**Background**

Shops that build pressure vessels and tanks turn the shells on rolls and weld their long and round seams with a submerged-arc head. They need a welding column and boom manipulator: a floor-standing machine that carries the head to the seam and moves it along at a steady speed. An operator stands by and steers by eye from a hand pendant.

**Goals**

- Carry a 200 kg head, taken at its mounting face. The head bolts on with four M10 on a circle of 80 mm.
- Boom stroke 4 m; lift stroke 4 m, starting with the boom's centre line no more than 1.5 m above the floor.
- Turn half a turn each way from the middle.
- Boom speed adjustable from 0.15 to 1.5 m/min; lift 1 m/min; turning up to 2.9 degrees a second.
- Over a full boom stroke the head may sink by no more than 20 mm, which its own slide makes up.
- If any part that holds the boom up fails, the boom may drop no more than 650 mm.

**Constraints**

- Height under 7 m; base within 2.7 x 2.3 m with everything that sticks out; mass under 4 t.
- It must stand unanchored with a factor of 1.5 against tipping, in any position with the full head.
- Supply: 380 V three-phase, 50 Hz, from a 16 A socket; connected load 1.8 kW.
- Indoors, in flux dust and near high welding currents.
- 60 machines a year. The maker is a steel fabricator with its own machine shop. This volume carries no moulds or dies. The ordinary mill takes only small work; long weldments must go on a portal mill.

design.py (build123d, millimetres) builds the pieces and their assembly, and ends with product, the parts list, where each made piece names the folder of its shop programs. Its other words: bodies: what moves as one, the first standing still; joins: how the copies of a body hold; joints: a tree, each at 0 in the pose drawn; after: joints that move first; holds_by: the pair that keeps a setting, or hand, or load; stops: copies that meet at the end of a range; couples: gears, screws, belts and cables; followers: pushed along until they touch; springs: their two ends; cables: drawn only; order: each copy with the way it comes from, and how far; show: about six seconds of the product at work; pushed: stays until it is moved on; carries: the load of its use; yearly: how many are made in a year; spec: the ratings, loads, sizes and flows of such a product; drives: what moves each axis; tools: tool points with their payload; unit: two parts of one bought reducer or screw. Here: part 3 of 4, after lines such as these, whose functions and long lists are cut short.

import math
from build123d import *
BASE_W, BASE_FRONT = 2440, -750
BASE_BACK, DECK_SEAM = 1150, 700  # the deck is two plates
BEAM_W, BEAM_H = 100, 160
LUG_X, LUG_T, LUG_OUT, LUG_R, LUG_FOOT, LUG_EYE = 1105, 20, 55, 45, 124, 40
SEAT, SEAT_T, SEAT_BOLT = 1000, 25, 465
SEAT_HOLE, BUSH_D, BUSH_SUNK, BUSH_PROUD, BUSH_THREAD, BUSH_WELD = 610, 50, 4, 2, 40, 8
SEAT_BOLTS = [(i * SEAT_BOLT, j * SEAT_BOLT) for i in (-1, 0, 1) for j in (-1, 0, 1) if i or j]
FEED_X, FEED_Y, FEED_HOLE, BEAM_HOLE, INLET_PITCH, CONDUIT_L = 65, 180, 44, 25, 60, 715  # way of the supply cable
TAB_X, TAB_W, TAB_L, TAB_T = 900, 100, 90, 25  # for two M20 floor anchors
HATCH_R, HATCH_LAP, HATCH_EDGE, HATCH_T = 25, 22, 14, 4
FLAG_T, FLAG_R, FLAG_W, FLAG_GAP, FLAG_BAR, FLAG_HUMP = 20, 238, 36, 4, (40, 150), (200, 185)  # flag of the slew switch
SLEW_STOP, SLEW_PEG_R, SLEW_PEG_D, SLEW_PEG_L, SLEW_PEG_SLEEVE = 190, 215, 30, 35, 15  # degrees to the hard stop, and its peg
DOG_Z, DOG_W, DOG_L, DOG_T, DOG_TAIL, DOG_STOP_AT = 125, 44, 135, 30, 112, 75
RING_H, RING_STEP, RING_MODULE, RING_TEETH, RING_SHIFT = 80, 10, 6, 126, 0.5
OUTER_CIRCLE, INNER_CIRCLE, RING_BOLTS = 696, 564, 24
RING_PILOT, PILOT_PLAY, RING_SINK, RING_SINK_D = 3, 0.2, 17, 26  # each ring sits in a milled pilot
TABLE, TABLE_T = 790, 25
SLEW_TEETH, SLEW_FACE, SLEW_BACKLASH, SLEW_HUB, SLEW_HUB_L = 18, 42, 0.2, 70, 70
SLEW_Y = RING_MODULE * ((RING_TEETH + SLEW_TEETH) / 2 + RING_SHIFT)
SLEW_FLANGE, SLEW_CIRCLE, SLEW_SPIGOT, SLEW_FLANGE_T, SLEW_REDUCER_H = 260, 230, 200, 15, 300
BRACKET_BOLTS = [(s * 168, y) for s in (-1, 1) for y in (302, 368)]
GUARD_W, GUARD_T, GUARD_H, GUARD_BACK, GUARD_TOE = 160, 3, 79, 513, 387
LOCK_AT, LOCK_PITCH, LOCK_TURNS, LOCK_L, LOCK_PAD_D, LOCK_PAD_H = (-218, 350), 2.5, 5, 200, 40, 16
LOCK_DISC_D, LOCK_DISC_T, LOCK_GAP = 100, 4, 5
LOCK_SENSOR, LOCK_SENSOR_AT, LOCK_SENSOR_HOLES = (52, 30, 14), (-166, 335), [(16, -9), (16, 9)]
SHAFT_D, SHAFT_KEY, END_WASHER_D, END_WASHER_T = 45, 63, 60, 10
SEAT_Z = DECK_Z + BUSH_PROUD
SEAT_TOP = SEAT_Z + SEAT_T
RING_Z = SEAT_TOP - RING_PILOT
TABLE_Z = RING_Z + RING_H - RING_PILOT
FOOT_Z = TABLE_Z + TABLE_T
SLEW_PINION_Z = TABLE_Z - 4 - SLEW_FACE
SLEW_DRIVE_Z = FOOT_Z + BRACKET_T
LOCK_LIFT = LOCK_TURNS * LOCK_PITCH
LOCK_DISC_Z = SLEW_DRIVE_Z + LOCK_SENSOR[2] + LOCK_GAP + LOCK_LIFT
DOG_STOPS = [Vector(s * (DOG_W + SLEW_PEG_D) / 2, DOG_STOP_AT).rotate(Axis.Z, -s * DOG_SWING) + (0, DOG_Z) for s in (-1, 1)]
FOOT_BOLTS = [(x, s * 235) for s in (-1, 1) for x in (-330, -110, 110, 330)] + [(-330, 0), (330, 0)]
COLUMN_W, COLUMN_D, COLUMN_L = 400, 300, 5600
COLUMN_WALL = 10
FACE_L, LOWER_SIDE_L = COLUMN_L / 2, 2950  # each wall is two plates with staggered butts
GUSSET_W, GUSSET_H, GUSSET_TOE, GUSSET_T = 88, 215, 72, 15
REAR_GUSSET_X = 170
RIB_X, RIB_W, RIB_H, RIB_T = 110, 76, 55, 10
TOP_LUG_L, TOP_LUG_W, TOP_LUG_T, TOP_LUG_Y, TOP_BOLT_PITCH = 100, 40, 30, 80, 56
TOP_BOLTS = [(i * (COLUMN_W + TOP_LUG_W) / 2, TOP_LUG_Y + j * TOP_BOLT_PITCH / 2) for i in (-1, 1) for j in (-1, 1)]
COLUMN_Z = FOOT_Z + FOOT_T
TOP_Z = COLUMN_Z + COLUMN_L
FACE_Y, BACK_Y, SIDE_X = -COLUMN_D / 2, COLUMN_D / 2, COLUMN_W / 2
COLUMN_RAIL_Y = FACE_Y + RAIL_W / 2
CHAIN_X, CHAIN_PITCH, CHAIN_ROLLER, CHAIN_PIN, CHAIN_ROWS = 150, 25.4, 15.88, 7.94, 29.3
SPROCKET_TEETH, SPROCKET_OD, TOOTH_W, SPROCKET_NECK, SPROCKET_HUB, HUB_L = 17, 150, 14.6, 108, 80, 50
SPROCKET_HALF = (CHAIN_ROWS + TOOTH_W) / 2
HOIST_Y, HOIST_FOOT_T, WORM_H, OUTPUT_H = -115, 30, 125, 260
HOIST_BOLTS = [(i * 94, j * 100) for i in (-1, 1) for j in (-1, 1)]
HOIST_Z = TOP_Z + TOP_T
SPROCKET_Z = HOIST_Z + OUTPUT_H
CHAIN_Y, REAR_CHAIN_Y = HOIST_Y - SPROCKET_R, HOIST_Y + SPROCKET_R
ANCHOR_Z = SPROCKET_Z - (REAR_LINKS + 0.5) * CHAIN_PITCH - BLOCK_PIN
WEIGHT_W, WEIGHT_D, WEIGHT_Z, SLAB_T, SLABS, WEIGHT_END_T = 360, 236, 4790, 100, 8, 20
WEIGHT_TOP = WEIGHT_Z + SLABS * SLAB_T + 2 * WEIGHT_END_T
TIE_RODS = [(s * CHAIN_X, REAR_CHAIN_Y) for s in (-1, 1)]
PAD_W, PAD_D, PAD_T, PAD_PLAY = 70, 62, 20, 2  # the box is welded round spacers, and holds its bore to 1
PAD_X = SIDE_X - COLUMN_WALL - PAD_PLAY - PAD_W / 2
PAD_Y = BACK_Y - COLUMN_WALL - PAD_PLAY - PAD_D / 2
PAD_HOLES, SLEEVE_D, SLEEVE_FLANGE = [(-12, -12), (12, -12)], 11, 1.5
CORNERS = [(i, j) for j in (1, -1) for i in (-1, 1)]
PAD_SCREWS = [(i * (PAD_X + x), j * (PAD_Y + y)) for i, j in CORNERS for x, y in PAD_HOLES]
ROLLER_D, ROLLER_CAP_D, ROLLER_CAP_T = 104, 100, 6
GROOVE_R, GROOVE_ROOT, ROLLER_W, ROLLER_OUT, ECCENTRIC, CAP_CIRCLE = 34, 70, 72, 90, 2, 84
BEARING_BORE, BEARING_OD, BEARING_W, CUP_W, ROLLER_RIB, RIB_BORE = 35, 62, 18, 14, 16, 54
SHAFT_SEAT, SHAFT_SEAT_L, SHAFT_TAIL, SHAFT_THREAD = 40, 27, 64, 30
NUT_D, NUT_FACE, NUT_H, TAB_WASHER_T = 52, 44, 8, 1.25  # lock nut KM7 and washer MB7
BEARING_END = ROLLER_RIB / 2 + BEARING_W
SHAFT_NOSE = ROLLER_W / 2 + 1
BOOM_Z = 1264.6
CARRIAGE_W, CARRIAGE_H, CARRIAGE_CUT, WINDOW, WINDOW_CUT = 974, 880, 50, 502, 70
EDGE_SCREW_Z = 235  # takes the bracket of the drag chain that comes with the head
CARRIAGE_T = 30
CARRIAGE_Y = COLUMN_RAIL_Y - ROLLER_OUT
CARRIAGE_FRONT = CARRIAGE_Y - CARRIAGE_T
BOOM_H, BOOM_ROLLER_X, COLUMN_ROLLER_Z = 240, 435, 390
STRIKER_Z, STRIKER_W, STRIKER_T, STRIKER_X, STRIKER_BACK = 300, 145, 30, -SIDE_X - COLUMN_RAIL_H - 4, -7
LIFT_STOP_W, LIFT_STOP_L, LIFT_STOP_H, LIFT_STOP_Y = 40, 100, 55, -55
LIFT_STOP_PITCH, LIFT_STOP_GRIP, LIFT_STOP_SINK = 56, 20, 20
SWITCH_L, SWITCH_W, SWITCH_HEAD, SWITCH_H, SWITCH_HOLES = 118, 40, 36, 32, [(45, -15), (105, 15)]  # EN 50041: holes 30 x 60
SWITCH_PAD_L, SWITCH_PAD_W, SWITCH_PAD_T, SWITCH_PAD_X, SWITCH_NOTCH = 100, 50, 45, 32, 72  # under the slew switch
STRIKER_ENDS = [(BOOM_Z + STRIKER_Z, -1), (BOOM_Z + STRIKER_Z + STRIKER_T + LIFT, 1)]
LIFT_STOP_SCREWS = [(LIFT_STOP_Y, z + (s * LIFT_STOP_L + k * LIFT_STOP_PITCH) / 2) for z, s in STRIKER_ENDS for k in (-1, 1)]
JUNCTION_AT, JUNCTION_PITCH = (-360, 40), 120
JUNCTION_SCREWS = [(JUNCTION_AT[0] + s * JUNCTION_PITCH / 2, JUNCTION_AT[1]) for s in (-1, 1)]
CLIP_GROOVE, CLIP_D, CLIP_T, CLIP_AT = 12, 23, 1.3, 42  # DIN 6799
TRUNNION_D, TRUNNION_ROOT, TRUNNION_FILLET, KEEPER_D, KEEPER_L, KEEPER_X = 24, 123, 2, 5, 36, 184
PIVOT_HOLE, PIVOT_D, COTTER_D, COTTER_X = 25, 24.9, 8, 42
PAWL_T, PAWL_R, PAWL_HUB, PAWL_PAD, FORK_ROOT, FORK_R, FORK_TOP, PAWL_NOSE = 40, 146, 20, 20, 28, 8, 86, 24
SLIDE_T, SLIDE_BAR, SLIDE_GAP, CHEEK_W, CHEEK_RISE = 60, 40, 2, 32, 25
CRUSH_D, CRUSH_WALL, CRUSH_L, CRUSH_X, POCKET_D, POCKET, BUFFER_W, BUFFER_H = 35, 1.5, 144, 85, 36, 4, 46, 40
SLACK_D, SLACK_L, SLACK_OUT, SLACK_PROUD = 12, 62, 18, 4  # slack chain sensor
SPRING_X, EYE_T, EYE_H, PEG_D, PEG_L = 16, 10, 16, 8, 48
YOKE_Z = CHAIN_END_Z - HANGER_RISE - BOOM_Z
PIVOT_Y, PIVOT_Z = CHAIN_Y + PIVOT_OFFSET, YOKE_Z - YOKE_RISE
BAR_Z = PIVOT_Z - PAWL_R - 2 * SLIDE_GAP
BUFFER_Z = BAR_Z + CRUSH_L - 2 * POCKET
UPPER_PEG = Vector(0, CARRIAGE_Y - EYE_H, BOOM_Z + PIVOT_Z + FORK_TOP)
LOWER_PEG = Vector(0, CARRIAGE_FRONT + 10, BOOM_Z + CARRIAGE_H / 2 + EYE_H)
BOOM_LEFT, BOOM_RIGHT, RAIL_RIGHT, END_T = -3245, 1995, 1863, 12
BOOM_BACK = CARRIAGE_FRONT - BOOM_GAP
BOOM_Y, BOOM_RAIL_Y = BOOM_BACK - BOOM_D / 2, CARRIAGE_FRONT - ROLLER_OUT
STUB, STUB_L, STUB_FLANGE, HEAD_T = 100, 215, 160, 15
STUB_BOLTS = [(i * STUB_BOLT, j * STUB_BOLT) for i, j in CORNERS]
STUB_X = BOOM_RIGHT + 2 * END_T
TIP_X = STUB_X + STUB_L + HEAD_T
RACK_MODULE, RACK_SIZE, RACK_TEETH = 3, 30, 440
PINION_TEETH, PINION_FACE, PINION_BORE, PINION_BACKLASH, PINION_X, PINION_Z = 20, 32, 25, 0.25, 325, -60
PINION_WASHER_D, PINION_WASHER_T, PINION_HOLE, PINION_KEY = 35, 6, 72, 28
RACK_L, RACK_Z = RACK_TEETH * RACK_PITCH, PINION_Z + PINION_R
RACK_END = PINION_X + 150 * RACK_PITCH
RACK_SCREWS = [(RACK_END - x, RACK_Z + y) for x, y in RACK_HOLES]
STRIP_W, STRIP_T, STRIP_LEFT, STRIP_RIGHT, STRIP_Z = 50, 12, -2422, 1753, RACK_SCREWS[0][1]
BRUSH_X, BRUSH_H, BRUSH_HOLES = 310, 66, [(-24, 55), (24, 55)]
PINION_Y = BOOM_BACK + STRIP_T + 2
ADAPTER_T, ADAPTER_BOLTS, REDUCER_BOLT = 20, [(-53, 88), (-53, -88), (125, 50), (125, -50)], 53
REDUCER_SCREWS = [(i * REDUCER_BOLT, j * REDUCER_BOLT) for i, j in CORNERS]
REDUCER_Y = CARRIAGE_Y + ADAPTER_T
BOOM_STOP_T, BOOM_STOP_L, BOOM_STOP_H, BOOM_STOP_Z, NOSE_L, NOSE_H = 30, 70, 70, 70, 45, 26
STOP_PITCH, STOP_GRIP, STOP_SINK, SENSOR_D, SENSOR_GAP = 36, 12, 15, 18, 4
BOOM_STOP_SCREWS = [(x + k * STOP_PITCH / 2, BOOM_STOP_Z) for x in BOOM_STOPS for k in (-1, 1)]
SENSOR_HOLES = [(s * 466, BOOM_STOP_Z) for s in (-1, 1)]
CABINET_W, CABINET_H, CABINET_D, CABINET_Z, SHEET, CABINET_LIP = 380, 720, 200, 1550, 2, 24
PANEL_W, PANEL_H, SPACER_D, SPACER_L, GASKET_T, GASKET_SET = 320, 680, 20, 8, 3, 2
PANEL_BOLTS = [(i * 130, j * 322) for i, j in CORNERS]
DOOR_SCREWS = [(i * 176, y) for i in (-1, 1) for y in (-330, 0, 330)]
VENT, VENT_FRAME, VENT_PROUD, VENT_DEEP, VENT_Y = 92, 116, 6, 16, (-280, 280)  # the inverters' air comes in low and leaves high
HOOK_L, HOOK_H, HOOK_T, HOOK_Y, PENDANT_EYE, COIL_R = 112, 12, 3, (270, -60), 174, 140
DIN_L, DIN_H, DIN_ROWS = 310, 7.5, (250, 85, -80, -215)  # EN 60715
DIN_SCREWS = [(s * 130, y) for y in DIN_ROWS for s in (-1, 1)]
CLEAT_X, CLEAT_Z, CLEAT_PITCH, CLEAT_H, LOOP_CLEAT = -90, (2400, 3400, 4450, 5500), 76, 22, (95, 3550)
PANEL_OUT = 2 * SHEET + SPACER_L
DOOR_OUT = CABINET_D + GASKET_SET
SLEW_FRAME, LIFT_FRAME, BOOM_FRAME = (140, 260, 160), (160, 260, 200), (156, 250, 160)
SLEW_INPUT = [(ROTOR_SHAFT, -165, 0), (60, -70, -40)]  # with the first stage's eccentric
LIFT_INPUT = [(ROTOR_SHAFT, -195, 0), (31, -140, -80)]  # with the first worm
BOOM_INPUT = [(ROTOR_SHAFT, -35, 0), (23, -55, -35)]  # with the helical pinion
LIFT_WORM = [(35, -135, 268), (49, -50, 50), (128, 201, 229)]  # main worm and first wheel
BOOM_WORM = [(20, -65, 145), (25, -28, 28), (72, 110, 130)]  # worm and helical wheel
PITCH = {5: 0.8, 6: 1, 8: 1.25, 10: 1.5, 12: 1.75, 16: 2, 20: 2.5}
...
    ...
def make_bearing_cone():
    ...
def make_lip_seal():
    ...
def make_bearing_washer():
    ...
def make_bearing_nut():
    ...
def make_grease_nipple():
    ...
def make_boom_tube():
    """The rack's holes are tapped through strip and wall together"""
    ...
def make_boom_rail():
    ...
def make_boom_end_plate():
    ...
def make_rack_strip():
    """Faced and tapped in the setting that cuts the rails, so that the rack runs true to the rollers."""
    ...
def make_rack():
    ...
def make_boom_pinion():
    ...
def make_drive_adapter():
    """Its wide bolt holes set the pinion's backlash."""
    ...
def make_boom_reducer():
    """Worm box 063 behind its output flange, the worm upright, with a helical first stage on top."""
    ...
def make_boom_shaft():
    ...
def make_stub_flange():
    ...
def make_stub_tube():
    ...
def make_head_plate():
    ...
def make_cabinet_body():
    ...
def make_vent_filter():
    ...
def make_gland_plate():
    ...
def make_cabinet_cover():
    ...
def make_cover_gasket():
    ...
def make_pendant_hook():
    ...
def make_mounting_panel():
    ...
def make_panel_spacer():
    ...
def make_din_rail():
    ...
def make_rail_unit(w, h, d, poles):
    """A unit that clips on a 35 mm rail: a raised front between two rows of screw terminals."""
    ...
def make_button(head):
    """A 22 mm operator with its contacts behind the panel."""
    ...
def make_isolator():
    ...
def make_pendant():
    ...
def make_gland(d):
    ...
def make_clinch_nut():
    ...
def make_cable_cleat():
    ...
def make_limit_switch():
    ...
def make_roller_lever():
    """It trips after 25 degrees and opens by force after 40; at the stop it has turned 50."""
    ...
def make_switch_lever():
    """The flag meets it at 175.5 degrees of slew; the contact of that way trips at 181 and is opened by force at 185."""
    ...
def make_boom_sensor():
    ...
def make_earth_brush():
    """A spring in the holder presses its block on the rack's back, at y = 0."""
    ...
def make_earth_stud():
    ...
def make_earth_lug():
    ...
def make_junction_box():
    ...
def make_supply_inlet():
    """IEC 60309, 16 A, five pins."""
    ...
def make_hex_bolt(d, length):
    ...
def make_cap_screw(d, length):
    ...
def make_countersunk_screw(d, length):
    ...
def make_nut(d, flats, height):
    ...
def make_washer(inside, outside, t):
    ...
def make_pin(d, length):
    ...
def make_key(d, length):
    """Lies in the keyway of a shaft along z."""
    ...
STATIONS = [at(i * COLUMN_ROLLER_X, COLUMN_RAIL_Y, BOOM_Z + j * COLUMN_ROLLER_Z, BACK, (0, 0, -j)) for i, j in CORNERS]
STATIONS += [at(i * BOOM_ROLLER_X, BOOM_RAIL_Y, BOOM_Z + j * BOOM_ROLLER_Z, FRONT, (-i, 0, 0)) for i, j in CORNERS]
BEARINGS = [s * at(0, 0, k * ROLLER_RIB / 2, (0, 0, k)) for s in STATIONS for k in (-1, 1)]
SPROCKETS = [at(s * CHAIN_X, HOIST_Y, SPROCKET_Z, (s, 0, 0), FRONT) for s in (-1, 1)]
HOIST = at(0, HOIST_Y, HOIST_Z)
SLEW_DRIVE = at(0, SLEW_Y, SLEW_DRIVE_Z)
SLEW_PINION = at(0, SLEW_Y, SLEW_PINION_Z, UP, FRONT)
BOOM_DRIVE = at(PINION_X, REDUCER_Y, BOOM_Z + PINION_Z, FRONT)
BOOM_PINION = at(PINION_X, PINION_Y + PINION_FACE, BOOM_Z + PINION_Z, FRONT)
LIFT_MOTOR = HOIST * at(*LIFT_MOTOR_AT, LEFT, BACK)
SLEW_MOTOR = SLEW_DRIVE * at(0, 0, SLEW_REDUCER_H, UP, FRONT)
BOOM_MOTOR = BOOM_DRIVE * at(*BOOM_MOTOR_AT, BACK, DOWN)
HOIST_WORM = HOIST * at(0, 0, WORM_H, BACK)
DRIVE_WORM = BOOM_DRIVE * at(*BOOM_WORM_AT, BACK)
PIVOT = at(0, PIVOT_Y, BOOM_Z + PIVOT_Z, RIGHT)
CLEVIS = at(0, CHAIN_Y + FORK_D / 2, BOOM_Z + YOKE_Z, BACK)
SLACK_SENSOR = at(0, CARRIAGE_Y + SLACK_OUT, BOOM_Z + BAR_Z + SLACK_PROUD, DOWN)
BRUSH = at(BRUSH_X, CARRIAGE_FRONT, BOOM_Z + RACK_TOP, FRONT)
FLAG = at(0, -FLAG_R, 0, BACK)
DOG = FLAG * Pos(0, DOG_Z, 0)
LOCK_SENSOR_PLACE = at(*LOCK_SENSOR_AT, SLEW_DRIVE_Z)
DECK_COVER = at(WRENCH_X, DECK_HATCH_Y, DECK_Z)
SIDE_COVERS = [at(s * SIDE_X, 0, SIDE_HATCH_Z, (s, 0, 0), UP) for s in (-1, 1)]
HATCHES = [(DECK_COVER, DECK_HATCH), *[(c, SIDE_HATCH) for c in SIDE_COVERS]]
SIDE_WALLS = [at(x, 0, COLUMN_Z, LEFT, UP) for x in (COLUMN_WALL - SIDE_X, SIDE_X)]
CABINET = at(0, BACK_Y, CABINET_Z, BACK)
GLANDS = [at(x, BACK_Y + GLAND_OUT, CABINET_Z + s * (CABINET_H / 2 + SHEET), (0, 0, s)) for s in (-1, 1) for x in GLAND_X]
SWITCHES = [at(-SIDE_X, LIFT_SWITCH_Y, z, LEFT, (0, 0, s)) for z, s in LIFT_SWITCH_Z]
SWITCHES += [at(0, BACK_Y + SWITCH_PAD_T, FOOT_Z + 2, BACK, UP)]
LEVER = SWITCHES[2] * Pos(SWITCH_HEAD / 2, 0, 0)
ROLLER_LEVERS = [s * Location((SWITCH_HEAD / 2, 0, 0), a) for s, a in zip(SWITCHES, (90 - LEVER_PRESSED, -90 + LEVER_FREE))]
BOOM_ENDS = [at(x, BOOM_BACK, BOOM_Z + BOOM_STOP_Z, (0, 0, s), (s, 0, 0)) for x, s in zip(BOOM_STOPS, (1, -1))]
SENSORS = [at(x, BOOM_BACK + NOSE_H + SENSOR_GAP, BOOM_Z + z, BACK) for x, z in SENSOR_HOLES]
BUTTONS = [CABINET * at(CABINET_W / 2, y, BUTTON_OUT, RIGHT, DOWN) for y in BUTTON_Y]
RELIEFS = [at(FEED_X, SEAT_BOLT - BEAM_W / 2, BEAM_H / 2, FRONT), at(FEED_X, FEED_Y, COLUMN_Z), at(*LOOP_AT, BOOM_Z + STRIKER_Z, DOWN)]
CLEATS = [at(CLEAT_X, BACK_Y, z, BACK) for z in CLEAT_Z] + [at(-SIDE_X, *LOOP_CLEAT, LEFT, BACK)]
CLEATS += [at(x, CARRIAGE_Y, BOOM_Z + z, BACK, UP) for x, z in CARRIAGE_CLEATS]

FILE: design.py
# Earth studs on base, column, the cabinet's floor outside and inside, its cover, and the carriage's back and front
EARTHS = [at(FEED_X + 90, BASE_BACK, BEAM_H / 2, BACK), CABINET * at(-90, -CABINET_H / 2 - 70, 0, UP, BACK),
          CABINET * at(-90, -CABINET_H / 2 - SHEET, 130, FRONT, DOWN), CABINET * at(0, -CABINET_H / 2, 160, BACK, DOWN),
          CABINET * at(-60, -300, DOOR_OUT, DOWN), at(-440, CARRIAGE_Y, BOOM_Z - 110, BACK, UP),
          at(BRUSH_X + 70, CARRIAGE_FRONT, BOOM_Z + 100, FRONT, LEFT)]
WEIGHT_FACES = [at(0, 0, WEIGHT_Z, DOWN), at(0, 0, WEIGHT_TOP)]
PENDANT = CABINET * Pos(0, HOOK_Y[1] - PENDANT_EYE, DOOR_OUT + SHEET + 2)

# Rail units: width, height, depth, poles; then row and place along the rail of each copy
UNITS = {
    "Main breaker": ((54, 82, 70, 3), [(0, -118)]),
    "Motor breaker": ((45, 90, 78, 3), [(0, -65)]),
    "Phase relay": ((22, 80, 76, 3), [(0, -28)]),
    "Load monitor": ((45, 90, 100, 4), [(0, 9)]),
    "Power supply": ((72, 90, 60, 4), [(0, 75)]),
    "Inverter": ((72, 145, 135, 6), [(1, -108), (1, -21)]),
    "Contactor": ((45, 78, 88, 4), [(1, 52), (1, 99)]),
    "Reversing contactor": ((90, 78, 88, 8), [(2, -99)]),
    "Relay": ((24, 76, 62, 3), [(2, -36), (2, -10), (2, 16), (2, 42)]),
    "Control strip": ((125, 68, 58, 24), [(3, -81)]),
    "Terminal strip": ((156, 50, 45, 24), [(3, 66)]),
    "End clamp": ((8, 45, 35, 1), [(0, -149), (0, 115), (1, -148), (1, 125.5), (2, -148), (2, 58), (3, -147.5), (3, 148)]),
}


def on_rail(name):
    return [CABINET * Pos(x, DIN_ROWS[row], PANEL_OUT + DIN_H) for row, x in UNITS[name][1]]


def copies(piece, places):
    return [place * piece for place in places]


def rail_units(name):
    return copies(make_rail_unit(*UNITS[name][0]), on_rail(name))


if __name__ == "__main__":
    mid, side = BEAM_H / 2, (BASE_W - BEAM_W) / 2
    assembly = Compound(children=[
        *copies(make_side_beam(), [at(s * side, (BASE_FRONT + BASE_BACK) / 2, mid, UP, BACK) for s in (-1, 1)]),  # Side beam
        at(0, BASE_FRONT + BEAM_W / 2, mid) * make_front_beam(),  # Front beam-1
        at(0, BASE_BACK - BEAM_W / 2, mid) * make_rear_beam(),  # Rear beam-1
        *copies(make_cross_beam(), [at(0, s * SEAT_BOLT, mid) for s in (-1, 1)]),  # Cross beam
        *copies(make_tie_beam(), [at(s * SEAT_BOLT, 0, mid, UP, BACK) for s in (-1, 1)]),  # Tie beam
        *copies(make_beam_cap(), [at(s * side, y, mid, way) for y, way in ((BASE_FRONT, BACK), (BASE_BACK, FRONT)) for s in (-1, 1)]),  # Beam cap
        *copies(make_lifting_lug(), [at(s * LUG_X - way[0] * LUG_T / 2, y, mid, way) for y, way in ((BASE_FRONT, LEFT), (BASE_BACK, RIGHT)) for s in (-1, 1)]),  # Lifting lug
        *copies(make_tapped_boss(), [at(x, y, BUSH_SUNK) for x, y in SEAT_BOLTS]),  # Tapped boss
        FLAG * Pos(0, 0, -FLAG_T) * make_slew_flag(),  # Slew flag-1
        DOG * make_washer(21, 37, 3),  # Dog washer-1
        DOG * Pos(0, 0, 4) * make_slew_dog(),  # Slew dog-1
        DOG * make_dog_pivot(),  # Dog pivot-1
        *copies(make_cap_screw(20, 20), [FLAG * Pos(point) for point in DOG_STOPS]),  # Dog stop screw
        at(0, 0, BEAM_H) * make_deck(),  # Deck-1
        at(0, DECK_SEAM, BEAM_H) * make_rear_deck(),  # Rear deck-1
        DECK_COVER * make_deck_cover(),  # Deck cover-1
        *copies(make_anchor_tab(), [at(s * TAB_X, BASE_BACK, 0) for s in (-1, 1)]),  # Anchor tab
        at(FEED_X, BASE_BACK, mid, FRONT) * make_washer(21, BEAM_HOLE - 0.2, CONDUIT_L),  # Conduit-1
        *copies(make_gland(25), RELIEFS),  # Relief gland
        *copies(make_earth_stud(), EARTHS),  # Earth stud
        *copies(make_earth_lug(), [e * Pos(0, 0, 2) for e in EARTHS]),  # Earth lug
        *copies(make_nut(6, 10, 5.2), [e * Pos(0, 0, 3) for e in EARTHS]),  # Earth nut
        at(FEED_X, BASE_BACK, mid, BACK) * make_supply_inlet(),  # Supply inlet-1
        *copies(make_cap_screw(5, 12), [at(FEED_X + i * INLET_PITCH / 2, BASE_BACK + 4, mid + j * INLET_PITCH / 2, BACK) for i, j in CORNERS]),  # Inlet screw
        at(0, 0, SEAT_Z) * make_seat_plate(),  # Seat plate-1
        *copies(make_washer(21, 37, 3), [at(x, y, SEAT_TOP) for x, y in SEAT_BOLTS]),  # Seat washer
        *copies(make_hex_bolt(20, 60), [at(x, y, SEAT_TOP + 3) for x, y in SEAT_BOLTS]),  # Seat bolt
        at(0, 0, RING_Z) * make_slewing_ring_outer(),  # Slewing ring outer-1
        *copies(make_cap_screw(16, 80), [at(x, y, RING_Z + RING_H - RING_STEP - RING_SINK) for x, y in circle_of(OUTER_CIRCLE, RING_BOLTS)]),  # Outer ring bolt

        at(0, 0, RING_Z) * make_slewing_ring_inner(),  # Slewing ring inner-1
        *copies(make_hex_bolt(16, 90), [at(x, y, RING_Z + RING_STEP, DOWN) for x, y in circle_of(INNER_CIRCLE, RING_BOLTS)]),  # Inner ring bolt
        at(0, 0, TABLE_Z) * make_turntable(),  # Turntable-1
        at(0, SLEW_PEG_R, TABLE_Z, DOWN) * make_washer(20.5, SLEW_PEG_D, SLEW_PEG_SLEEVE),  # Peg spacer-1
        at(0, SLEW_PEG_R, TABLE_Z - SLEW_PEG_SLEEVE, DOWN) * make_cap_screw(20, 40),  # Peg screw-1
        at(0, SLEW_Y, FOOT_Z) * make_slew_bracket(),  # Slew bracket-1
        at(0, GUARD_BACK, FOOT_Z, FRONT) * make_pinion_guard(),  # Pinion guard-1
        *copies(make_washer(17, 30, 3), [at(x, y, SLEW_DRIVE_Z) for x, y in BRACKET_BOLTS]),  # Bracket washer
        *copies(make_hex_bolt(16, 45), [at(x, y, SLEW_DRIVE_Z + 3) for x, y in BRACKET_BOLTS]),  # Bracket bolt
        SLEW_DRIVE * make_slew_reducer(),  # Slew reducer-1
        SLEW_MOTOR * make_motor(*SLEW_FRAME),  # Slew motor-1
        SLEW_MOTOR * make_spindle(rotor(*SLEW_FRAME) + SLEW_INPUT),  # Slew rotor-1
        *copies(make_hex_bolt(10, 30), [SLEW_DRIVE * Pos(x, y, SLEW_FLANGE_T) for x, y in circle_of(SLEW_CIRCLE, 6)]),  # Slew drive bolt
        at(0, SLEW_Y, SLEW_DRIVE_Z, UP, FRONT) * make_slew_shaft(),  # Slew shaft-1

        SLEW_PINION * Pos(0, 0, SLEW_HUB_L / 2) * make_key(SHAFT_D, SHAFT_KEY),  # Slew key-1
        SLEW_PINION * make_slew_pinion(),  # Slew pinion-1
        at(*LOCK_AT, SEAT_TOP + LOCK_LIFT) * make_slew_lock_screw(),  # Slew lock screw-1
        at(*LOCK_AT, SEAT_TOP + LOCK_LIFT) * make_lock_pad(),  # Lock pad-1
        at(*LOCK_AT, LOCK_DISC_Z) * make_lock_disc(),  # Lock disc-1
        *copies(make_nut(20, 30, 10), [at(*LOCK_AT, LOCK_DISC_Z + z) for z in (-10, LOCK_DISC_T)]),  # Disc nut
        LOCK_SENSOR_PLACE * make_lock_sensor(),  # Lock sensor-1
        *copies(make_cap_screw(5, 30), [LOCK_SENSOR_PLACE * Pos(x, y, LOCK_SENSOR[2]) for x, y in LOCK_SENSOR_HOLES]),  # Sensor screw

        at(0, 0, FOOT_Z) * make_foot_plate(),  # Foot plate-1
        *copies(make_washer(21, 37, 3), [at(x, y, COLUMN_Z) for x, y in FOOT_BOLTS]),  # Foot washer
        *copies(make_hex_bolt(20, 45), [at(x, y, COLUMN_Z + 3) for x, y in FOOT_BOLTS]),  # Foot bolt
        at(0, BACK_Y - COLUMN_WALL, COLUMN_Z, BACK, UP) * make_lower_column_back(),  # Lower column back-1
        at(0, BACK_Y - COLUMN_WALL, COLUMN_Z + FACE_L, BACK, UP) * make_upper_column_back(),  # Upper column back-1
        *copies(make_lower_column_side(), SIDE_WALLS),  # Lower column side
        *copies(make_upper_column_side(), [w * Pos(LOWER_SIDE_L, 0, 0) for w in SIDE_WALLS]),  # Upper column side
        *copies(make_column_cover(), SIDE_COVERS),  # Column cover
        *copies(make_hex_bolt(8, 12), [c * Pos(x, y, HATCH_T) for c, size in HATCHES for x, y in hatch_screws(size)]),  # Hatch bolt
        at(0, FACE_Y + COLUMN_WALL, COLUMN_Z, FRONT, UP) * make_lower_column_face(),  # Lower column face-1
        at(0, FACE_Y + COLUMN_WALL, COLUMN_Z + FACE_L, FRONT, UP) * make_upper_column_face(),  # Upper column face-1
        *copies(make_column_rail(), [at(s * SIDE_X, COLUMN_RAIL_Y, COLUMN_Z, (s, 0, 0), UP) for s in (-1, 1)]),  # Column rail
        *copies(make_gusset(), [at(s * SIDE_X, s * GUSSET_T / 2, COLUMN_Z, (0, -s, 0)) for s in (-1, 1)]),  # Gusset
        *copies(make_gusset(), [at(s * REAR_GUSSET_X - GUSSET_T / 2, BACK_Y, COLUMN_Z, RIGHT) for s in (-1, 1)]),  # Gusset
        at(0, 0, TOP_Z) * make_top_plate(),  # Top plate-1
        *copies(make_top_lug(), [at(s * (COLUMN_W + TOP_LUG_W) / 2, TOP_LUG_Y, TOP_Z - TOP_LUG_T, UP, BACK) for s in (-1, 1)]),  # Top lug
        *copies(make_washer(17, 30, 3), [at(x, y, HOIST_Z) for x, y in TOP_BOLTS]),  # Top washer
        *copies(make_hex_bolt(16, 50), [at(x, y, HOIST_Z + 3) for x, y in TOP_BOLTS]),  # Top bolt
        *copies(make_tongue_rib(), [at(s * RIB_X + RIB_T / 2, FACE_Y, TOP_Z, LEFT) for s in (-1, 1)]),  # Tongue rib
        SWITCHES[2] * Pos(0, 0, -SWITCH_PAD_T) * make_switch_pad(),  # Switch pad-1
        *copies(make_lift_stop(), [at(-SIDE_X, LIFT_STOP_Y, z + s * LIFT_STOP_L / 2, LEFT, UP) for z, s in STRIKER_ENDS]),  # Lift stop
        *copies(make_cap_screw(12, 30), [at(-SIDE_X - LIFT_STOP_GRIP, y, z, LEFT) for y, z in LIFT_STOP_SCREWS]),  # Lift stop screw

        HOIST * make_lift_reducer(),  # Lift reducer-1
        LIFT_MOTOR * make_motor(*LIFT_FRAME),  # Lift motor-1
        LIFT_MOTOR * make_spindle(rotor(*LIFT_FRAME) + LIFT_INPUT),  # Lift rotor-1
        HOIST_WORM * make_spindle(LIFT_WORM),  # Lift worm-1
        *copies(make_hex_bolt(16, 50), [HOIST * Pos(x, y, HOIST_FOOT_T) for x, y in HOIST_BOLTS]),  # Hoist bolt
        at(0, HOIST_Y, SPROCKET_Z, RIGHT, FRONT) * make_lift_shaft(),  # Lift shaft-1
        *copies(make_key(SHAFT_D, SHAFT_KEY), [s * Pos(0, 0, 35 - HUB_L) for s in SPROCKETS]),  # Sprocket key
        *copies(make_sprocket(), SPROCKETS),  # Sprocket
        *copies(make_shaft_end_cap(), ends := [s * Pos(0, 0, SPROCKET_HALF) for s in SPROCKETS] + [SLEW_PINION * at(0, 0, 0, DOWN)]),  # Shaft end cap
        *copies(make_countersunk_screw(10, 30), [e * Pos(0, 0, END_WASHER_T) for e in ends]),  # Shaft end screw
        *copies(make_chain(), [at(s * CHAIN_X, HOIST_Y, SPROCKET_Z, RIGHT) for s in (-1, 1)]),  # Chain

        *copies(make_weight_end_plate(), [at(0, 0, WEIGHT_Z), at(0, 0, WEIGHT_TOP - WEIGHT_END_T)]),  # Weight end plate
        *copies(make_weight_slab(), [at(0, 0, WEIGHT_Z + WEIGHT_END_T + k * SLAB_T) for k in range(SLABS)]),  # Weight slab
        *copies(make_pin(16, -1000), [at(x, y, ANCHOR_Z + 24) for x, y in TIE_RODS]),  # Tension rod
        *copies(make_nut(16, 24, 14.8), [at(x, y, z) for z in (WEIGHT_Z - 14.8, WEIGHT_Z - 29.6, WEIGHT_TOP) for x, y in TIE_RODS]),  # Tension nut
        *copies(make_weight_anchor(), [at(x, y, ANCHOR_Z) for x, y in TIE_RODS]),  # Weight anchor
        *copies(make_guide_pad(), [f * at(i * PAD_X, j * PAD_Y, 0, UP, (j, 0, 0)) for f in WEIGHT_FACES for i, j in CORNERS]),  # Guide pad
        *copies(make_pad_sleeve(), [f * Pos(x, y) for f in WEIGHT_FACES for x, y in PAD_SCREWS]),  # Pad sleeve
        *copies(make_hex_bolt(8, 35), [f * Pos(x, y, PAD_T + SLEEVE_FLANGE) for f in WEIGHT_FACES for x, y in PAD_SCREWS]),  # Pad bolt

        at(0, CARRIAGE_Y, BOOM_Z, FRONT) * make_carriage_plate(),  # Carriage plate-1
        at(0, 0, BOOM_Z + STRIKER_Z) * make_striker(),  # Striker-1
        at(CARRIAGE_W / 2, CARRIAGE_Y - CARRIAGE_T / 2, BOOM_Z + EDGE_SCREW_Z, RIGHT) * make_cap_screw(12, 20),  # Edge screw-1
        *copies(make_buffer_lug(), [at(s * CRUSH_X, CARRIAGE_Y, BOOM_Z + BUFFER_Z) for s in (-1, 1)]),  # Buffer lug
        *copies(make_crush_tube(), [at(s * CRUSH_X, CHAIN_Y, BOOM_Z + BAR_Z - POCKET) for s in (-1, 1)]),  # Crush tube
        *copies(make_cap_screw(16, 200), [at(s * CRUSH_X, CHAIN_Y, BOOM_Z + BAR_Z - SLIDE_BAR, DOWN) for s in (-1, 1)]),  # Guide screw
        at(0, CARRIAGE_Y + SLIDE_T, BOOM_Z + BAR_Z, FRONT) * make_pawl_slide(),  # Pawl slide-1
        PIVOT * make_pawl_pivot(),  # Pawl pivot-1
        *copies(make_pin(COTTER_D, SLIDE_T), [at(s * COTTER_X, CARRIAGE_Y, BOOM_Z + PIVOT_Z, BACK) for s in (-1, 1)]),  # Cross pin
        SLACK_SENSOR * make_slack_sensor(),  # Slack sensor-1
        SLACK_SENSOR * Pos(0, 0, SLACK_PROUD + SLIDE_BAR) * make_nut(SLACK_D, 17, 4),  # Slack sensor nut-1
        at(0, CHAIN_Y, BOOM_Z + YOKE_Z, RIGHT) * make_yoke(),  # Yoke-1
        *copies(make_chain_block(), [at(s * CHAIN_X, CHAIN_Y, BOOM_Z + YOKE_Z) for s in (-1, 1)]),  # Chain block
        *copies(make_pin(KEEPER_D, KEEPER_L), [at(s * KEEPER_X, CHAIN_Y - KEEPER_L / 2, BOOM_Z + YOKE_Z, BACK) for s in (-1, 1)]),  # Keeper pin
        CLEVIS * make_clevis_pin(),  # Clevis pin-1
        CLEVIS * Pos(0, 0, -CLIP_AT) * make_retaining_clip(),  # Retaining clip-1
        PIVOT * Pos(0, 0, -PAWL_T / 2) * make_pawl(),  # Pawl-1
        at(-EYE_T / 2, LOWER_PEG.Y, LOWER_PEG.Z - EYE_H, RIGHT) * make_peg_eye(),  # Peg eye-1
        at(-EYE_T / 2, UPPER_PEG.Y + EYE_H, UPPER_PEG.Z, RIGHT, UP) * make_peg_eye(),  # Peg eye-2
        *copies(make_grooved_peg(), [at(*LOWER_PEG, RIGHT), at(*UPPER_PEG, RIGHT)]),  # Grooved peg
        *copies(make_trip_spring(), [at(s * SPRING_X, LOWER_PEG.Y, LOWER_PEG.Z, UPPER_PEG - LOWER_PEG, RIGHT) for s in (-1, 1)]),  # Trip spring

        *copies(make_eccentric_shaft(), STATIONS),  # Eccentric shaft
        *copies(make_washer(31, 56, 4), [s * Pos(ECCENTRIC, 0, -ROLLER_OUT - CARRIAGE_T - 4) for s in STATIONS]),  # Shaft washer
        *copies(make_nut(SHAFT_THREAD, 46, 24), [s * Pos(ECCENTRIC, 0, -ROLLER_OUT - CARRIAGE_T - 28) for s in STATIONS]),  # Shaft nut
        *copies(make_v_roller(), STATIONS),  # V roller
        *copies(make_bearing_cup(), BEARINGS),  # Bearing cup
        *copies(make_bearing_cone(), BEARINGS),  # Bearing cone
        *copies(make_lip_seal(), [s * Pos(0, 0, -ROLLER_W / 2) for s in STATIONS]),  # Lip seal
        *copies(make_bearing_washer(), [s * Pos(0, 0, BEARING_END) for s in STATIONS]),  # Bearing washer
        *copies(make_bearing_nut(), [s * Pos(0, 0, BEARING_END + TAB_WASHER_T) for s in STATIONS]),  # Bearing nut
        *copies(make_roller_cap(), [s * Pos(0, 0, ROLLER_W / 2) for s in STATIONS]),  # Roller cap
        *copies(make_countersunk_screw(5, 12), [s * Pos(x, y, ROLLER_W / 2 + ROLLER_CAP_T) for s in STATIONS for x, y in circle_of(CAP_CIRCLE, 3)]),  # Cap screw
        *copies(make_grease_nipple(), [s * Pos(0, 0, ROLLER_W / 2 + ROLLER_CAP_T) for s in STATIONS] + [at(*GREASE_AT, FOOT_Z)]),  # Grease nipple

        BOOM_DRIVE * make_drive_adapter(),  # Drive adapter-1
        *copies(make_washer(10.5, 20, 2), [BOOM_DRIVE * at(x, y, 0, DOWN) for x, y in ADAPTER_BOLTS]),  # Adapter washer
        *copies(make_hex_bolt(10, 40), [BOOM_DRIVE * at(x, y, -2, DOWN) for x, y in ADAPTER_BOLTS]),  # Adapter bolt
        *copies(make_nut(10, 16, 8.4), [BOOM_DRIVE * at(x, y, -14, DOWN) for x, y in REDUCER_SCREWS]),  # Reducer nut
        *copies(make_countersunk_screw(10, 45), [BOOM_DRIVE * Pos(x, y, ADAPTER_T) for x, y in REDUCER_SCREWS]),  # Reducer screw
        BOOM_DRIVE * make_boom_reducer(),  # Boom reducer-1
        BOOM_MOTOR * make_motor(*BOOM_FRAME, brake=False),  # Boom motor-1
        BOOM_MOTOR * make_spindle(rotor(*BOOM_FRAME, brake=False) + BOOM_INPUT),  # Boom rotor-1
        DRIVE_WORM * make_spindle(BOOM_WORM),  # Boom worm-1
        BOOM_DRIVE * make_boom_shaft(),  # Boom shaft-1
        BOOM_PINION * Pos(0, 0, PINION_FACE / 2) * make_key(PINION_BORE, PINION_KEY),  # Boom key-1
        BOOM_PINION * make_boom_pinion(),  # Boom pinion-1
        BOOM_PINION * Pos(0, 0, PINION_FACE) * make_pinion_end_cap(),  # Pinion end cap-1
        BOOM_PINION * Pos(0, 0, PINION_FACE + PINION_WASHER_T) * make_countersunk_screw(6, 20),  # Pinion screw-1

        at(0, BOOM_Y, BOOM_Z) * make_boom_tube(),  # Boom tube-1
        *copies(make_boom_rail(), [at(BOOM_LEFT, BOOM_RAIL_Y, BOOM_Z + s * BOOM_H / 2, (0, 0, s)) for s in (1, -1)]),  # Boom rail
        *copies(make_boom_end_plate(), [at(BOOM_LEFT, BOOM_Y, BOOM_Z, LEFT), at(BOOM_RIGHT, BOOM_Y, BOOM_Z, RIGHT)]),  # Boom end plate
        at(0, BOOM_BACK + STRIP_T, BOOM_Z + STRIP_Z, FRONT) * make_rack_strip(),  # Rack strip-1
        at(RACK_END, BOOM_BACK + STRIP_T, BOOM_Z + RACK_Z, BACK) * make_rack(),  # Rack-1
        *copies(make_countersunk_screw(8, 40), [at(x, BOOM_BACK + STRIP_T + RACK_SIZE, BOOM_Z + z, BACK) for x, z in RACK_SCREWS]),  # Rack screw
        BRUSH * make_earth_brush(),  # Earth brush-1
        *copies(make_cap_screw(5, 12), [BRUSH * Pos(x, y, 4) for x, y in BRUSH_HOLES]),  # Brush screw
        *copies(make_boom_stop(), [s * Pos(0, 0, -BOOM_STOP_T / 2) for s in BOOM_ENDS]),  # Boom stop
        *copies(make_cap_screw(8, 20), [at(x, BOOM_BACK + STOP_GRIP, BOOM_Z + z, BACK) for x, z in BOOM_STOP_SCREWS]),  # Stop screw
        at(STUB_X - END_T, BOOM_Y, BOOM_Z, RIGHT) * make_stub_flange(),  # Stub flange-1
        at(STUB_X, BOOM_Y, BOOM_Z) * make_stub_tube(),  # Stub tube-1
        at(TIP_X - HEAD_T, BOOM_Y, BOOM_Z, RIGHT) * make_head_plate(),  # Head plate-1
        *copies(make_hex_bolt(10, 25), [at(STUB_X, BOOM_Y + y, BOOM_Z + z, RIGHT) for y, z in STUB_BOLTS]),  # Stub bolt

        CABINET * make_cabinet_body(),  # Cabinet body-1
        *copies(make_gland_plate(), [at(0, BACK_Y, CABINET_Z + z) for z in (-CABINET_H / 2 - SHEET, CABINET_H / 2)]),  # Gland plate
        *copies(make_vent_filter(), [CABINET * at(-CABINET_W / 2, y, CABINET_D / 2, LEFT, UP) for y in VENT_Y]),  # Vent filter
        *copies(make_gland(25), GLANDS[1::2]),  # Cable gland
        *copies(make_nut(25, 32, 6), [g * Pos(0, 0, -SHEET - 6) for g in GLANDS[1::2]]),  # Gland nut
        *copies(make_gland(20), GLANDS[::2]),  # Small gland
        *copies(make_nut(20, 26, 6), [g * Pos(0, 0, -SHEET - 6) for g in GLANDS[::2]]),  # Small gland nut
        *copies(make_clinch_nut(), [CABINET * at(x, y, z - SHEET, DOWN) for z, points in ((CABINET_D, DOOR_SCREWS), (PANEL_OUT, DIN_SCREWS)) for x, y in points]),  # Clinch nut
        *copies(make_panel_spacer(), [CABINET * Pos(x, y, SHEET) for x, y in PANEL_BOLTS]),  # Panel spacer
        CABINET * Pos(0, 0, PANEL_OUT - SHEET) * make_mounting_panel(),  # Mounting panel-1
        *copies(make_hex_bolt(8, 20), [CABINET * Pos(x, y, PANEL_OUT) for x, y in PANEL_BOLTS]),  # Panel bolt
        *copies(make_din_rail(), [CABINET * Pos(0, y, PANEL_OUT) for y in DIN_ROWS]),  # DIN rail
        *copies(make_cap_screw(5, 8), [CABINET * Pos(x, y, PANEL_OUT + 1) for x, y in DIN_SCREWS]),  # DIN screw
        *rail_units("Main breaker"),  # Main breaker
        *rail_units("Motor breaker"),  # Motor breaker
        *rail_units("Phase relay"),  # Phase relay
        *rail_units("Load monitor"),  # Load monitor
        *rail_units("Power supply"),  # Power supply
        *rail_units("Inverter"),  # Inverter
        *rail_units("Contactor"),  # Contactor
        *rail_units("Reversing contactor"),  # Reversing contactor
        *rail_units("Relay"),  # Relay
        *rail_units("Control strip"),  # Control strip
        *rail_units("Terminal strip"),  # Terminal strip
        *rail_units("End clamp"),  # End clamp
        CABINET * Pos(0, 0, DOOR_OUT - GASKET_T) * make_cover_gasket(),  # Cover gasket-1
        CABINET * Pos(0, 0, DOOR_OUT) * make_cabinet_cover(),  # Cabinet cover-1
        *copies(make_washer(5.3, 10, GASKET_SET), [CABINET * Pos(x, y, CABINET_D) for x, y in DOOR_SCREWS]),  # Cover spacer
        *copies(make_pendant_hook(), [CABINET * at(HOOK_T / 2, y, DOOR_OUT + SHEET, LEFT, UP) for y in HOOK_Y]),  # Pendant hook
        *copies(make_cap_screw(5, 12), [CABINET * Pos(x, y, DOOR_OUT + SHEET) for x, y in DOOR_SCREWS]),  # Cover screw
        BUTTONS[0] * make_isolator(),  # Isolator switch-1
        BUTTONS[1] * make_button([(29, 0), (29, 8), (22, 14), (0, 14)]),  # Pilot lamp-1
        BUTTONS[2] * make_button([(30, 0), (30, 12), (20, 12), (20, 20), (40, 22), (40, 30), (28, 35), (0, 36)]),  # Emergency stop button-1
        *copies(make_nut(22, 28, 6), [b * Pos(0, 0, -SHEET - 6) for b in BUTTONS]),  # Bezel nut
        PENDANT * make_pendant(),  # Pendant-1
        *copies(make_limit_switch(), SWITCHES[:2]),  # Limit switch
        *copies(make_roller_lever(), ROLLER_LEVERS),  # Roller lever
        SWITCHES[2] * make_limit_switch(),  # Slew switch-1
        LEVER * make_switch_lever(),  # Switch lever-1
        *copies(make_boom_sensor(), SENSORS),  # Boom sensor
        *copies(make_nut(SENSOR_D, 24, 4), [at(x, CARRIAGE_Y, BOOM_Z + z, BACK) for x, z in SENSOR_HOLES]),  # Sensor nut
        *copies(make_cap_screw(5, 40), [s * Pos(x, y, SWITCH_H) for s in SWITCHES for x, y in SWITCH_HOLES]),  # Switch screw
        at(JUNCTION_AT[0], CARRIAGE_Y, BOOM_Z + JUNCTION_AT[1], BACK) * make_junction_box(),  # Junction box-1
        *copies(make_cap_screw(5, 12), [at(x, CARRIAGE_Y + 4, BOOM_Z + z, BACK) for x, z in JUNCTION_SCREWS]),  # Junction screw
        *copies(make_cable_cleat(), CLEATS),  # Cable cleat
        *copies(make_cap_screw(5, 30), [c * Pos(s * CLEAT_PITCH / 2, 0, CLEAT_H) for c in CLEATS for s in (-1, 1)]),  # Cleat screw
    ])


# ================================================================ product
S235, S355, C45, CRMO, DC01 = "mild steel S235", "structural steel S355", "steel C45", "alloy steel 42CrMo4", "steel DC01"
YELLOW, BLACK, SLATE, GREY, PALE = "#f7a81b paint", "#303237 paint", "#66717c paint", "#78726c paint", "#d5d6d2 paint"
GREEN, BLUE, BARE, BLACKENED = "#7c9a72 paint", "#2c4666 paint", "steel", "blackened steel"

MADE = [
    (S235, SLATE, "Side beam, Front beam, Rear beam, Cross beam, Tie beam, Beam cap, Lifting lug, Anchor tab, Tapped boss, Slew flag"),
    (S235, GREY, "Deck, Rear deck, Deck cover, Slew bracket, Pinion guard, Lock disc, Weight slab, Weight end plate"),
    (S355, GREY, "Seat plate, Turntable, Slew dog"),
    (S235, YELLOW, "Foot plate, Lower column back, Upper column back, Lower column side, Upper column side, Column cover, Gusset"),
    (S235, YELLOW, "Top plate, Top lug, Tongue rib, Switch pad, Boom tube, Boom end plate, Boom stop"),
    (S355, YELLOW, "Lower column face, Upper column face"),
    (S235, BLACK, "Drive adapter, Stub flange, Stub tube, Head plate, Peg eye, Grooved peg, Crush tube"),
    (S355, BLACK, "Carriage plate, Striker, Buffer lug, Pawl slide, Pawl, Yoke, Chain block, Weight anchor"),
    (S235, BARE, "Rack strip"),
    (S235, PALE, "Lift stop"),
    (C45, BARE, "Column rail, Boom rail, Sprocket, Rack"),
    (C45, BLACKENED, "Slew pinion, Shaft end cap, Pinion end cap, V roller, Roller cap, Boom pinion"),
    (CRMO, BLACKENED, "Eccentric shaft, Pawl pivot"),
    ("acetal (POM)", "white plastic", "Guide pad"),
    (DC01, PALE, "Cabinet body, Gland plate, Cabinet cover, Pendant hook"),
    ("galvanised steel DX51D", "zinc steel", "Mounting panel"),
    ("foam", "black rubber", "Cover gasket"),
]

# Bolts are grade 8.8, those of the ring and its stop 10.9. Screws on what turns, and on the drives and the rack, go in with threadlocker.
# So do the guide screws, at 20 N m only: they must not load the crush tubes.
STANDARD = {
    "Seat bolt": "ISO4017 M20x60", "Foot bolt": "ISO4017 M20x45", "Seat washer": "ISO7089 M20", "Foot washer": "ISO7089 M20",
    "Outer ring bolt": "ISO4762 M16x80", "Inner ring bolt": "ISO4017 M16x90", "Hoist bolt": "ISO4017 M16x50",
    "Bracket bolt": "ISO4017 M16x45", "Bracket washer": "ISO7089 M16", "Top bolt": "ISO4017 M16x50", "Top washer": "ISO7089 M16",
    "Peg screw": "ISO4762 M20x40", "Dog stop screw": "ISO4762 M20x20", "Dog washer": "ISO7089 M20", "Disc nut": "ISO4035 M20",
    "Guide screw": "ISO4762 M16x200", "Lift stop screw": "ISO4762 M12x30", "Edge screw": "ISO4762 M12x20", "Hatch bolt": "ISO4017 M8x12",
    "Sensor screw": "ISO4762 M5x30", "Brush screw": "ISO4762 M5x12", "Clinch nut": "CLINCH M5", "Retaining clip": "DIN6799 12",
    "Slew drive bolt": "ISO4017 M10x30", "Stub bolt": "ISO4017 M10x25", "Adapter bolt": "ISO4017 M10x40", "Pad bolt": "ISO4017 M8x35",
    "Panel bolt": "ISO4017 M8x20",
    "Stop screw": "ISO4762 M8x20", "Rack screw": "ISO10642 M8x40", "Switch screw": "ISO4762 M5x40", "Cleat screw": "ISO4762 M5x30",
    "DIN screw": "ISO4762 M5x8",
    "Inlet screw": "ISO4762 M5x12", "Cover screw": "ISO4762 M5x12", "Junction screw": "ISO4762 M5x12",
    "Shaft end screw": "ISO10642 M10x30", "Reducer screw": "ISO10642 M10x45", "Pinion screw": "ISO10642 M6x20",
    "Cap screw": "ISO10642 M5x12",
    "Tension rod": "ROD M16x1000", "Tension nut": "ISO4032 M16", "Reducer nut": "ISO4032 M10", "Earth nut": "ISO4032 M6",
    "Adapter washer": "ISO7089 M10",
}
RING = "four-point ball slewing bearing 011.30.630, outer gear m6 z126, outer ring counterbored, sealed"
SLEW_UNIT = "cycloidal reducer BLED 289:1, 490 N m, with brake motor 380 V 0.37 kW 1400 rpm, brake 2 N m"
LIFT_UNIT = "double worm reducer WPEDA 80-135 600:1, 1400 N m, with brake motor 380 V 0.75 kW 1400 rpm, brake 7.5 N m"
BOOM_UNIT = "self-locking helical worm reducer PC080 NMRV063 180:1, 140 N m, with motor 380 V 0.55 kW 1400 rpm"
LEVER_SWITCH = "limit switch EN 50041 with rod lever, sprung to the middle, one NC contact each way, 24 V DC 3 A"
ROLLER_SWITCH = "limit switch EN 50041 with sprung roller lever, NC contact with positive opening, 24 V DC 3 A"
TAPER = "taper roller bearing 32007, 35 x 62 x 18"


def bought(name, finish, material, grams, threads=()):
    return {"bought": name, "finish": finish, "material": material, "grams": grams, **({"threads": list(threads)} if threads else {})}


def thread(d, z0, z1, x=0, y=0, pitch=None, male=False):
    return {"male": male, "d": d, "pitch": pitch or PITCH[d], "from": [x, y, z0], "to": [x, y, z1]}


def many(name, last, first=1):
    return [f"{name}-{k}" for k in range(first, last + 1)]


def pair(name, k):
    return many(name, 2 * k, 2 * k - 1)


def put(names, way, travel=100):
    return {"put": [names] if isinstance(names, str) else names, "from": way, "travel": travel}


def welds(name, *others):
    return [[name, other, "weld"] for other in others]


def walls(level):
    return [f"{level} column face-1", f"{level} column back-1", *many(f"{level} column side", 2)]


LIFT_END, SLEW_END, BOOM_END = CHAIN_X + SPROCKET_HALF - 1, SLEW_PINION_Z - SLEW_DRIVE_Z + 1, REDUCER_Y - PINION_Y - 1
pieces = {name: {"folder": name.lower().replace(" ", "_"), "material": material, "finish": finish} for material, finish, names in MADE
          for name in names.split(", ")}
pieces["Turntable"]["threads"] = [thread(20, 0, TABLE_T, *LOCK_AT)]
pieces["Slew flag"]["threads"] = [thread(16, 0, FLAG_T, 0, DOG_Z)]
pieces["Carriage plate"]["threads"] = [thread(SENSOR_D, 0, CARRIAGE_T, x, z, pitch=1) for x, z in SENSOR_HOLES]
pieces["Pawl slide"]["threads"] = [{"male": False, "d": SLACK_D, "pitch": 1, "from": [0, -SLIDE_BAR, SLIDE_T - SLACK_OUT],
                                    "to": [0, 0, SLIDE_T - SLACK_OUT]}]
pieces["Eccentric shaft"]["threads"] = [thread(SHAFT_THREAD, TAIL_END, SEAT_END - 4, ECCENTRIC, pitch=2, male=True),
                                        thread(BEARING_BORE, SHAFT_NOSE, BEARING_END, pitch=1.5, male=True)]
pieces |= {name: {"bought": size, "finish": BLACKENED} for name, size in STANDARD.items()}
pieces |= {
    "Slewing ring outer": bought(RING, BARE, "steel", 58000),
    "Slewing ring inner": bought(RING, BARE, "steel", 50000),
    "Slew reducer": bought(SLEW_UNIT, BLUE, "cast iron", 38000),
    "Slew motor": bought(SLEW_UNIT, BLUE, "cast iron", 9500),
    "Slew rotor": bought(SLEW_UNIT, BARE, "steel", 3000),
    "Slew shaft": bought(SLEW_UNIT, BARE, "steel", 6500, [thread(10, SLEW_END, SLEW_END + 25)]),
    "Lift reducer": bought(LIFT_UNIT, GREEN, "cast iron", 74000),
    "Lift motor": bought(LIFT_UNIT, BLUE, "cast iron", 15000),
    "Lift rotor": bought(LIFT_UNIT, BARE, "steel", 4000),
    "Lift worm": bought(LIFT_UNIT, BARE, "steel", 6000),
    "Lift shaft": bought(LIFT_UNIT, BARE, "steel", 18000, [thread(10, s * LIFT_END, s * (LIFT_END - 25)) for s in (-1, 1)]),
    "Boom reducer": bought(BOOM_UNIT, GREEN, "aluminium", 7000),
    "Boom motor": bought(BOOM_UNIT, BLUE, "aluminium", 7000),
    "Boom rotor": bought(BOOM_UNIT, BARE, "steel", 3000),
    "Boom worm": bought(BOOM_UNIT, BARE, "steel", 1000),
    "Boom shaft": bought(BOOM_UNIT, BARE, "steel", 2500, [thread(6, BOOM_END, BOOM_END - 17)]),
    "Slew key": bought("parallel key DIN 6885 A 14x9x63", BARE, "steel", 59),
    "Sprocket key": bought("parallel key DIN 6885 A 14x9x63", BARE, "steel", 59),
    "Boom key": bought("parallel key DIN 6885 A 8x7x28", BARE, "steel", 11),
    "Chain": bought("duplex roller chain ISO 606 16A-2, 195 links, breaks at 111 kN", "#6a5c4c paint", "steel", 25400),
    "Bearing cup": bought(TAPER, BARE, "steel", 75),
    "Bearing cone": bought(TAPER, BARE, "steel", 150),
    "Lip seal": bought("radial lip seal DIN 3760 45x65x8", "black rubber", "rubber NBR", 20),
    "Grease nipple": bought("grease nipple DIN 71412 A M6x1", BLACKENED, "steel", 3, [thread(6, 0, -4, male=True)]),
    "Bearing washer": bought("bearing lock washer MB7", BARE, "steel", 10),
    "Bearing nut": bought("bearing lock nut KM7 M35x1.5", BARE, "steel", 60, [thread(BEARING_BORE, 0, NUT_H, pitch=1.5)]),
    "Shaft washer": bought("hardened washer 31x56x4", BLACKENED, "steel", 54),
    "Shaft nut": bought("hexagon nut DIN 934 M30x2", BLACKENED, "steel", 215, [thread(SHAFT_THREAD, 0, 24, pitch=2)]),
    "Cross pin": bought("slotted roll pin ISO 8752 8x60", BLACKENED, "steel", 14),
    "Keeper pin": bought("slotted roll pin ISO 8752 5x36", BLACKENED, "steel", 3.5),
    "Clevis pin": bought("hardened clevis pin 16 h11 x 46 with head and groove", BLACKENED, "steel", 88),
    "Dog pivot": bought("shoulder screw ISO 7379 20x35 M16", BLACKENED, "steel", 195, [thread(16, 0, -27, male=True)]),
    "Peg spacer": bought("steel spacer 20.5x30x15", BLACKENED, "steel", 44),
    "Trip spring": bought("extension spring, wire 3, 20 across, 15 coils, free length 76 inside the hooks, initial tension 35 N",
                          BLACKENED, "spring steel", 50),
    "Panel spacer": bought("steel spacer 9x20x8", "zinc steel", "steel", 16),
    "DIN rail": bought("top-hat rail EN 60715 35x7.5x310", "zinc steel", "steel", 105),
    "Main breaker": bought("circuit breaker 3-pole 400 V 16 A, rail clip", "white plastic", "PA6", 330),
    "Motor breaker": bought("motor protection breaker 400 V 1-4 A, rail clip", "grey plastic", "PA6", 280),
    "Phase relay": bought("phase failure relay 380 V, rail clip", "grey plastic", "PA6", 110),
    "Load monitor": bought("motor shaft power monitor 380 V 5 A with relay output, rail clip", "grey plastic", "PA6", 300),
    "Power supply": bought("power supply 380 V / 24 V DC 100 W, short-circuit proof, rail clip", "dark grey plastic", "PC-ABS", 450),
    "Inverter": bought("frequency inverter 380 V 0.75 kW 2.3 A with torque limit and motor protection, rail clip", "dark grey plastic",
                       "PC-ABS", 1100),
    "Contactor": bought("contactor 3-pole 400 V 12 A, coil 24 V DC 5 W, rail clip", "white plastic", "PA6", 480),
    "Reversing contactor": bought("reversing contactor 400 V 12 A, mechanically interlocked, coils 24 V DC 5 W, rail clip", "white plastic",
                                  "PA6", 1000),
    "Relay": bought("relay 24 V DC 5 A in socket, rail clip", "orange plastic", "PA6", 80),
    "Terminal strip": bought("terminal strip 24 x 4 mm2 32 A with earth terminals, rail clip", "grey plastic", "PA6", 260),
    "Control strip": bought("double-deck terminal strip 48 x 2.5 mm2, rail clip", "grey plastic", "PA6", 380),
    "Isolator switch": bought("isolator switch 3-pole 400 V 20 A, 22 mm", "red plastic", "PA6", 130,
                              [thread(22, 0, -14, pitch=1.5, male=True)]),
    "Pilot lamp": bought("LED pilot lamp 24 V 0.5 W, 22 mm", "green plastic", "PC", 20, [thread(22, 0, -14, pitch=1.5, male=True)]),
    "Emergency stop button": bought("emergency stop button 2 NC 6 A, 22 mm", "red plastic", "PA6", 55,
                                    [thread(22, 0, -14, pitch=1.5, male=True)]),
    "Bezel nut": bought("bezel nut M22x1.5", "black plastic", "PA6", 3, [thread(22, 0, 6, pitch=1.5)]),
    "Vent filter": bought("snap-in vent louvre with filter mat IP54, cut-out 92 x 92", "grey plastic", "ABS", 90),
    "Cable gland": bought("cable gland M25x1.5", "black plastic", "PA6", 18, [thread(25, 0, -10, pitch=1.5, male=True)]),
    "Gland nut": bought("gland lock nut M25x1.5", "black plastic", "PA6", 3, [thread(25, 0, 6, pitch=1.5)]),
    "Small gland": bought("cable gland M20x1.5", "black plastic", "PA6", 11, [thread(20, 0, -10, pitch=1.5, male=True)]),
    "Small gland nut": bought("gland lock nut M20x1.5", "black plastic", "PA6", 2, [thread(20, 0, 6, pitch=1.5)]),
    "Pad sleeve": bought("flanged compression limiter sleeve M8, 11x20", "zinc steel", "steel", 9),
    "Pendant": bought("control pendant 24 V with 8 buttons, speed knob, emergency stop and hanging eye", "yellow plastic", "ABS", 800),
    "Limit switch": bought(ROLLER_SWITCH, "grey paint", "zinc", 480),
    "Roller lever": bought(ROLLER_SWITCH, BARE, "steel", 60),
    "Slew switch": bought(LEVER_SWITCH, "grey paint", "zinc", 480),
    "Switch lever": bought(LEVER_SWITCH, BARE, "steel", 45),
    "Boom sensor": bought("inductive proximity sensor M18x1, 24 V DC, NC, senses at 8 mm", "chrome", "brass", 70,
                          [thread(SENSOR_D, 0, 60, pitch=1, male=True)]),
    "Sensor nut": bought("sensor lock nut M18x1", "chrome", "brass", 8, [thread(SENSOR_D, 0, 4, pitch=1)]),
    "Slack sensor": bought("inductive proximity sensor M12x1, flush, 24 V DC, NO, senses at 4 mm", "chrome", "brass", 30,
                           [thread(SLACK_D, 0, SLACK_L - 10, pitch=1, male=True)]),
    "Slack sensor nut": bought("sensor lock nut M12x1", "chrome", "brass", 4, [thread(SLACK_D, 0, 4, pitch=1)]),
    "Lock sensor": bought("inductive block sensor 52x30x14, 24 V DC, NC, senses at 10 mm", "yellow plastic", "PBT-GF30", 45),
    "Slew lock screw": bought("tommy screw M20x180 with thrust point", BLACKENED, "steel", 820, [thread(20, LOCK_PAD_H + 4, LOCK_L, male=True)]),
    "Lock pad": bought("thrust pad DIN 6311 S 40 with snap ring", BLACKENED, "steel", 110),
    "Earth brush": bought("earthing brush 25x16, copper graphite, in a sprung holder", "brass", "brass", 260),
    "Relief gland": bought("cable gland M25x1.5", "black plastic", "PA6", 18, [thread(25, 0, -10, pitch=1.5, male=True)]),
    "Conduit": bought("rigid conduit IEC 61386, 25 x 715", "grey plastic", "PVC", 135),
    "Earth stud": bought("flanged earthing weld stud M6x10", "copper", "steel", 5, [thread(6, 2, 12, male=True)]),
    "Earth lug": bought("ring terminal M6, 6 mm2", "tin", "copper", 2),
    "End clamp": bought("screw end clamp for 35 mm rail, rail clip", "grey plastic", "PA6", 12),
    "Cover spacer": bought("steel spacer washer 5.3x10x2", "zinc steel", "steel", 1),
    "Junction box": bought("junction box IP65 with 12 terminals 400 V 16 A", "dark grey plastic", "PC", 320),
    "Supply inlet": bought("appliance inlet plug IEC 60309 400 V 16 A 3P+N+E", "red plastic", "PA6", 150),
    "Cable cleat": bought("three-way cable cleat", "black plastic", "PA6", 30),
}

EIGHT = range(1, 9)
RAIL_UNITS = [copy for name, (_, places) in UNITS.items() for copy in many(name, len(places)) if name != "End clamp"]
END_CLAMPS = many("End clamp", len(UNITS["End clamp"][1]))
OPERATORS = ["Isolator switch-1", "Pilot lamp-1", "Emergency stop button-1"]
bodies = {
    "base": ["Deck-1"],
    "column": [
        "Slewing ring inner-1", *many("Inner ring bolt", RING_BOLTS), "Turntable-1", "Peg spacer-1", "Peg screw-1", "Grease nipple-9",
        "Slew bracket-1", *many("Bracket washer", 4), *many("Bracket bolt", 4), "Lock sensor-1", *many("Sensor screw", 2),
        "Pinion guard-1", "Slew reducer-1", "Slew motor-1", *many("Slew drive bolt", 6), "Foot plate-1", *many("Foot washer", 10),
        *many("Foot bolt", 10), *walls("Lower"), *walls("Upper"), *many("Column rail", 2), *many("Column cover", 2),
        *many("Hatch bolt", 12, 5), *many("Gusset", 4), "Top plate-1", *many("Top lug", 2), *many("Top washer", 4), *many("Top bolt", 4),
        *many("Tongue rib", 2), "Switch pad-1", *many("Lift stop", 2), *many("Lift stop screw", 4),
        "Lift reducer-1", "Lift motor-1", *many("Hoist bolt", 4),
        *many("Chain", 2),
        "Cabinet body-1", *many("Gland plate", 2), *many("Cable gland", 4), *many("Gland nut", 4), *many("Small gland", 4),
        *many("Small gland nut", 4), *many("Vent filter", 2), *many("Clinch nut", 14),
        *many("Panel spacer", 4), "Mounting panel-1", *many("Panel bolt", 4),
        *many("DIN rail", 4), *many("DIN screw", 8), *RAIL_UNITS, *END_CLAMPS, "Cover gasket-1", "Cabinet cover-1",
        *many("Cover spacer", 6), *many("Cover screw", 6), *OPERATORS, *many("Bezel nut", 3), *many("Pendant hook", 2), "Pendant-1",
        *many("Limit switch", 2), "Slew switch-1", *many("Switch screw", 6), *many("Cable cleat", 5),
        *many("Cleat screw", 10), "Relief gland-2", *many("Earth stud", 5, 2), *many("Earth lug", 5, 2), *many("Earth nut", 5, 2)],
    "slew pinion": ["Slew shaft-1", "Slew key-1", "Slew pinion-1", "Shaft end cap-3", "Shaft end screw-3"],
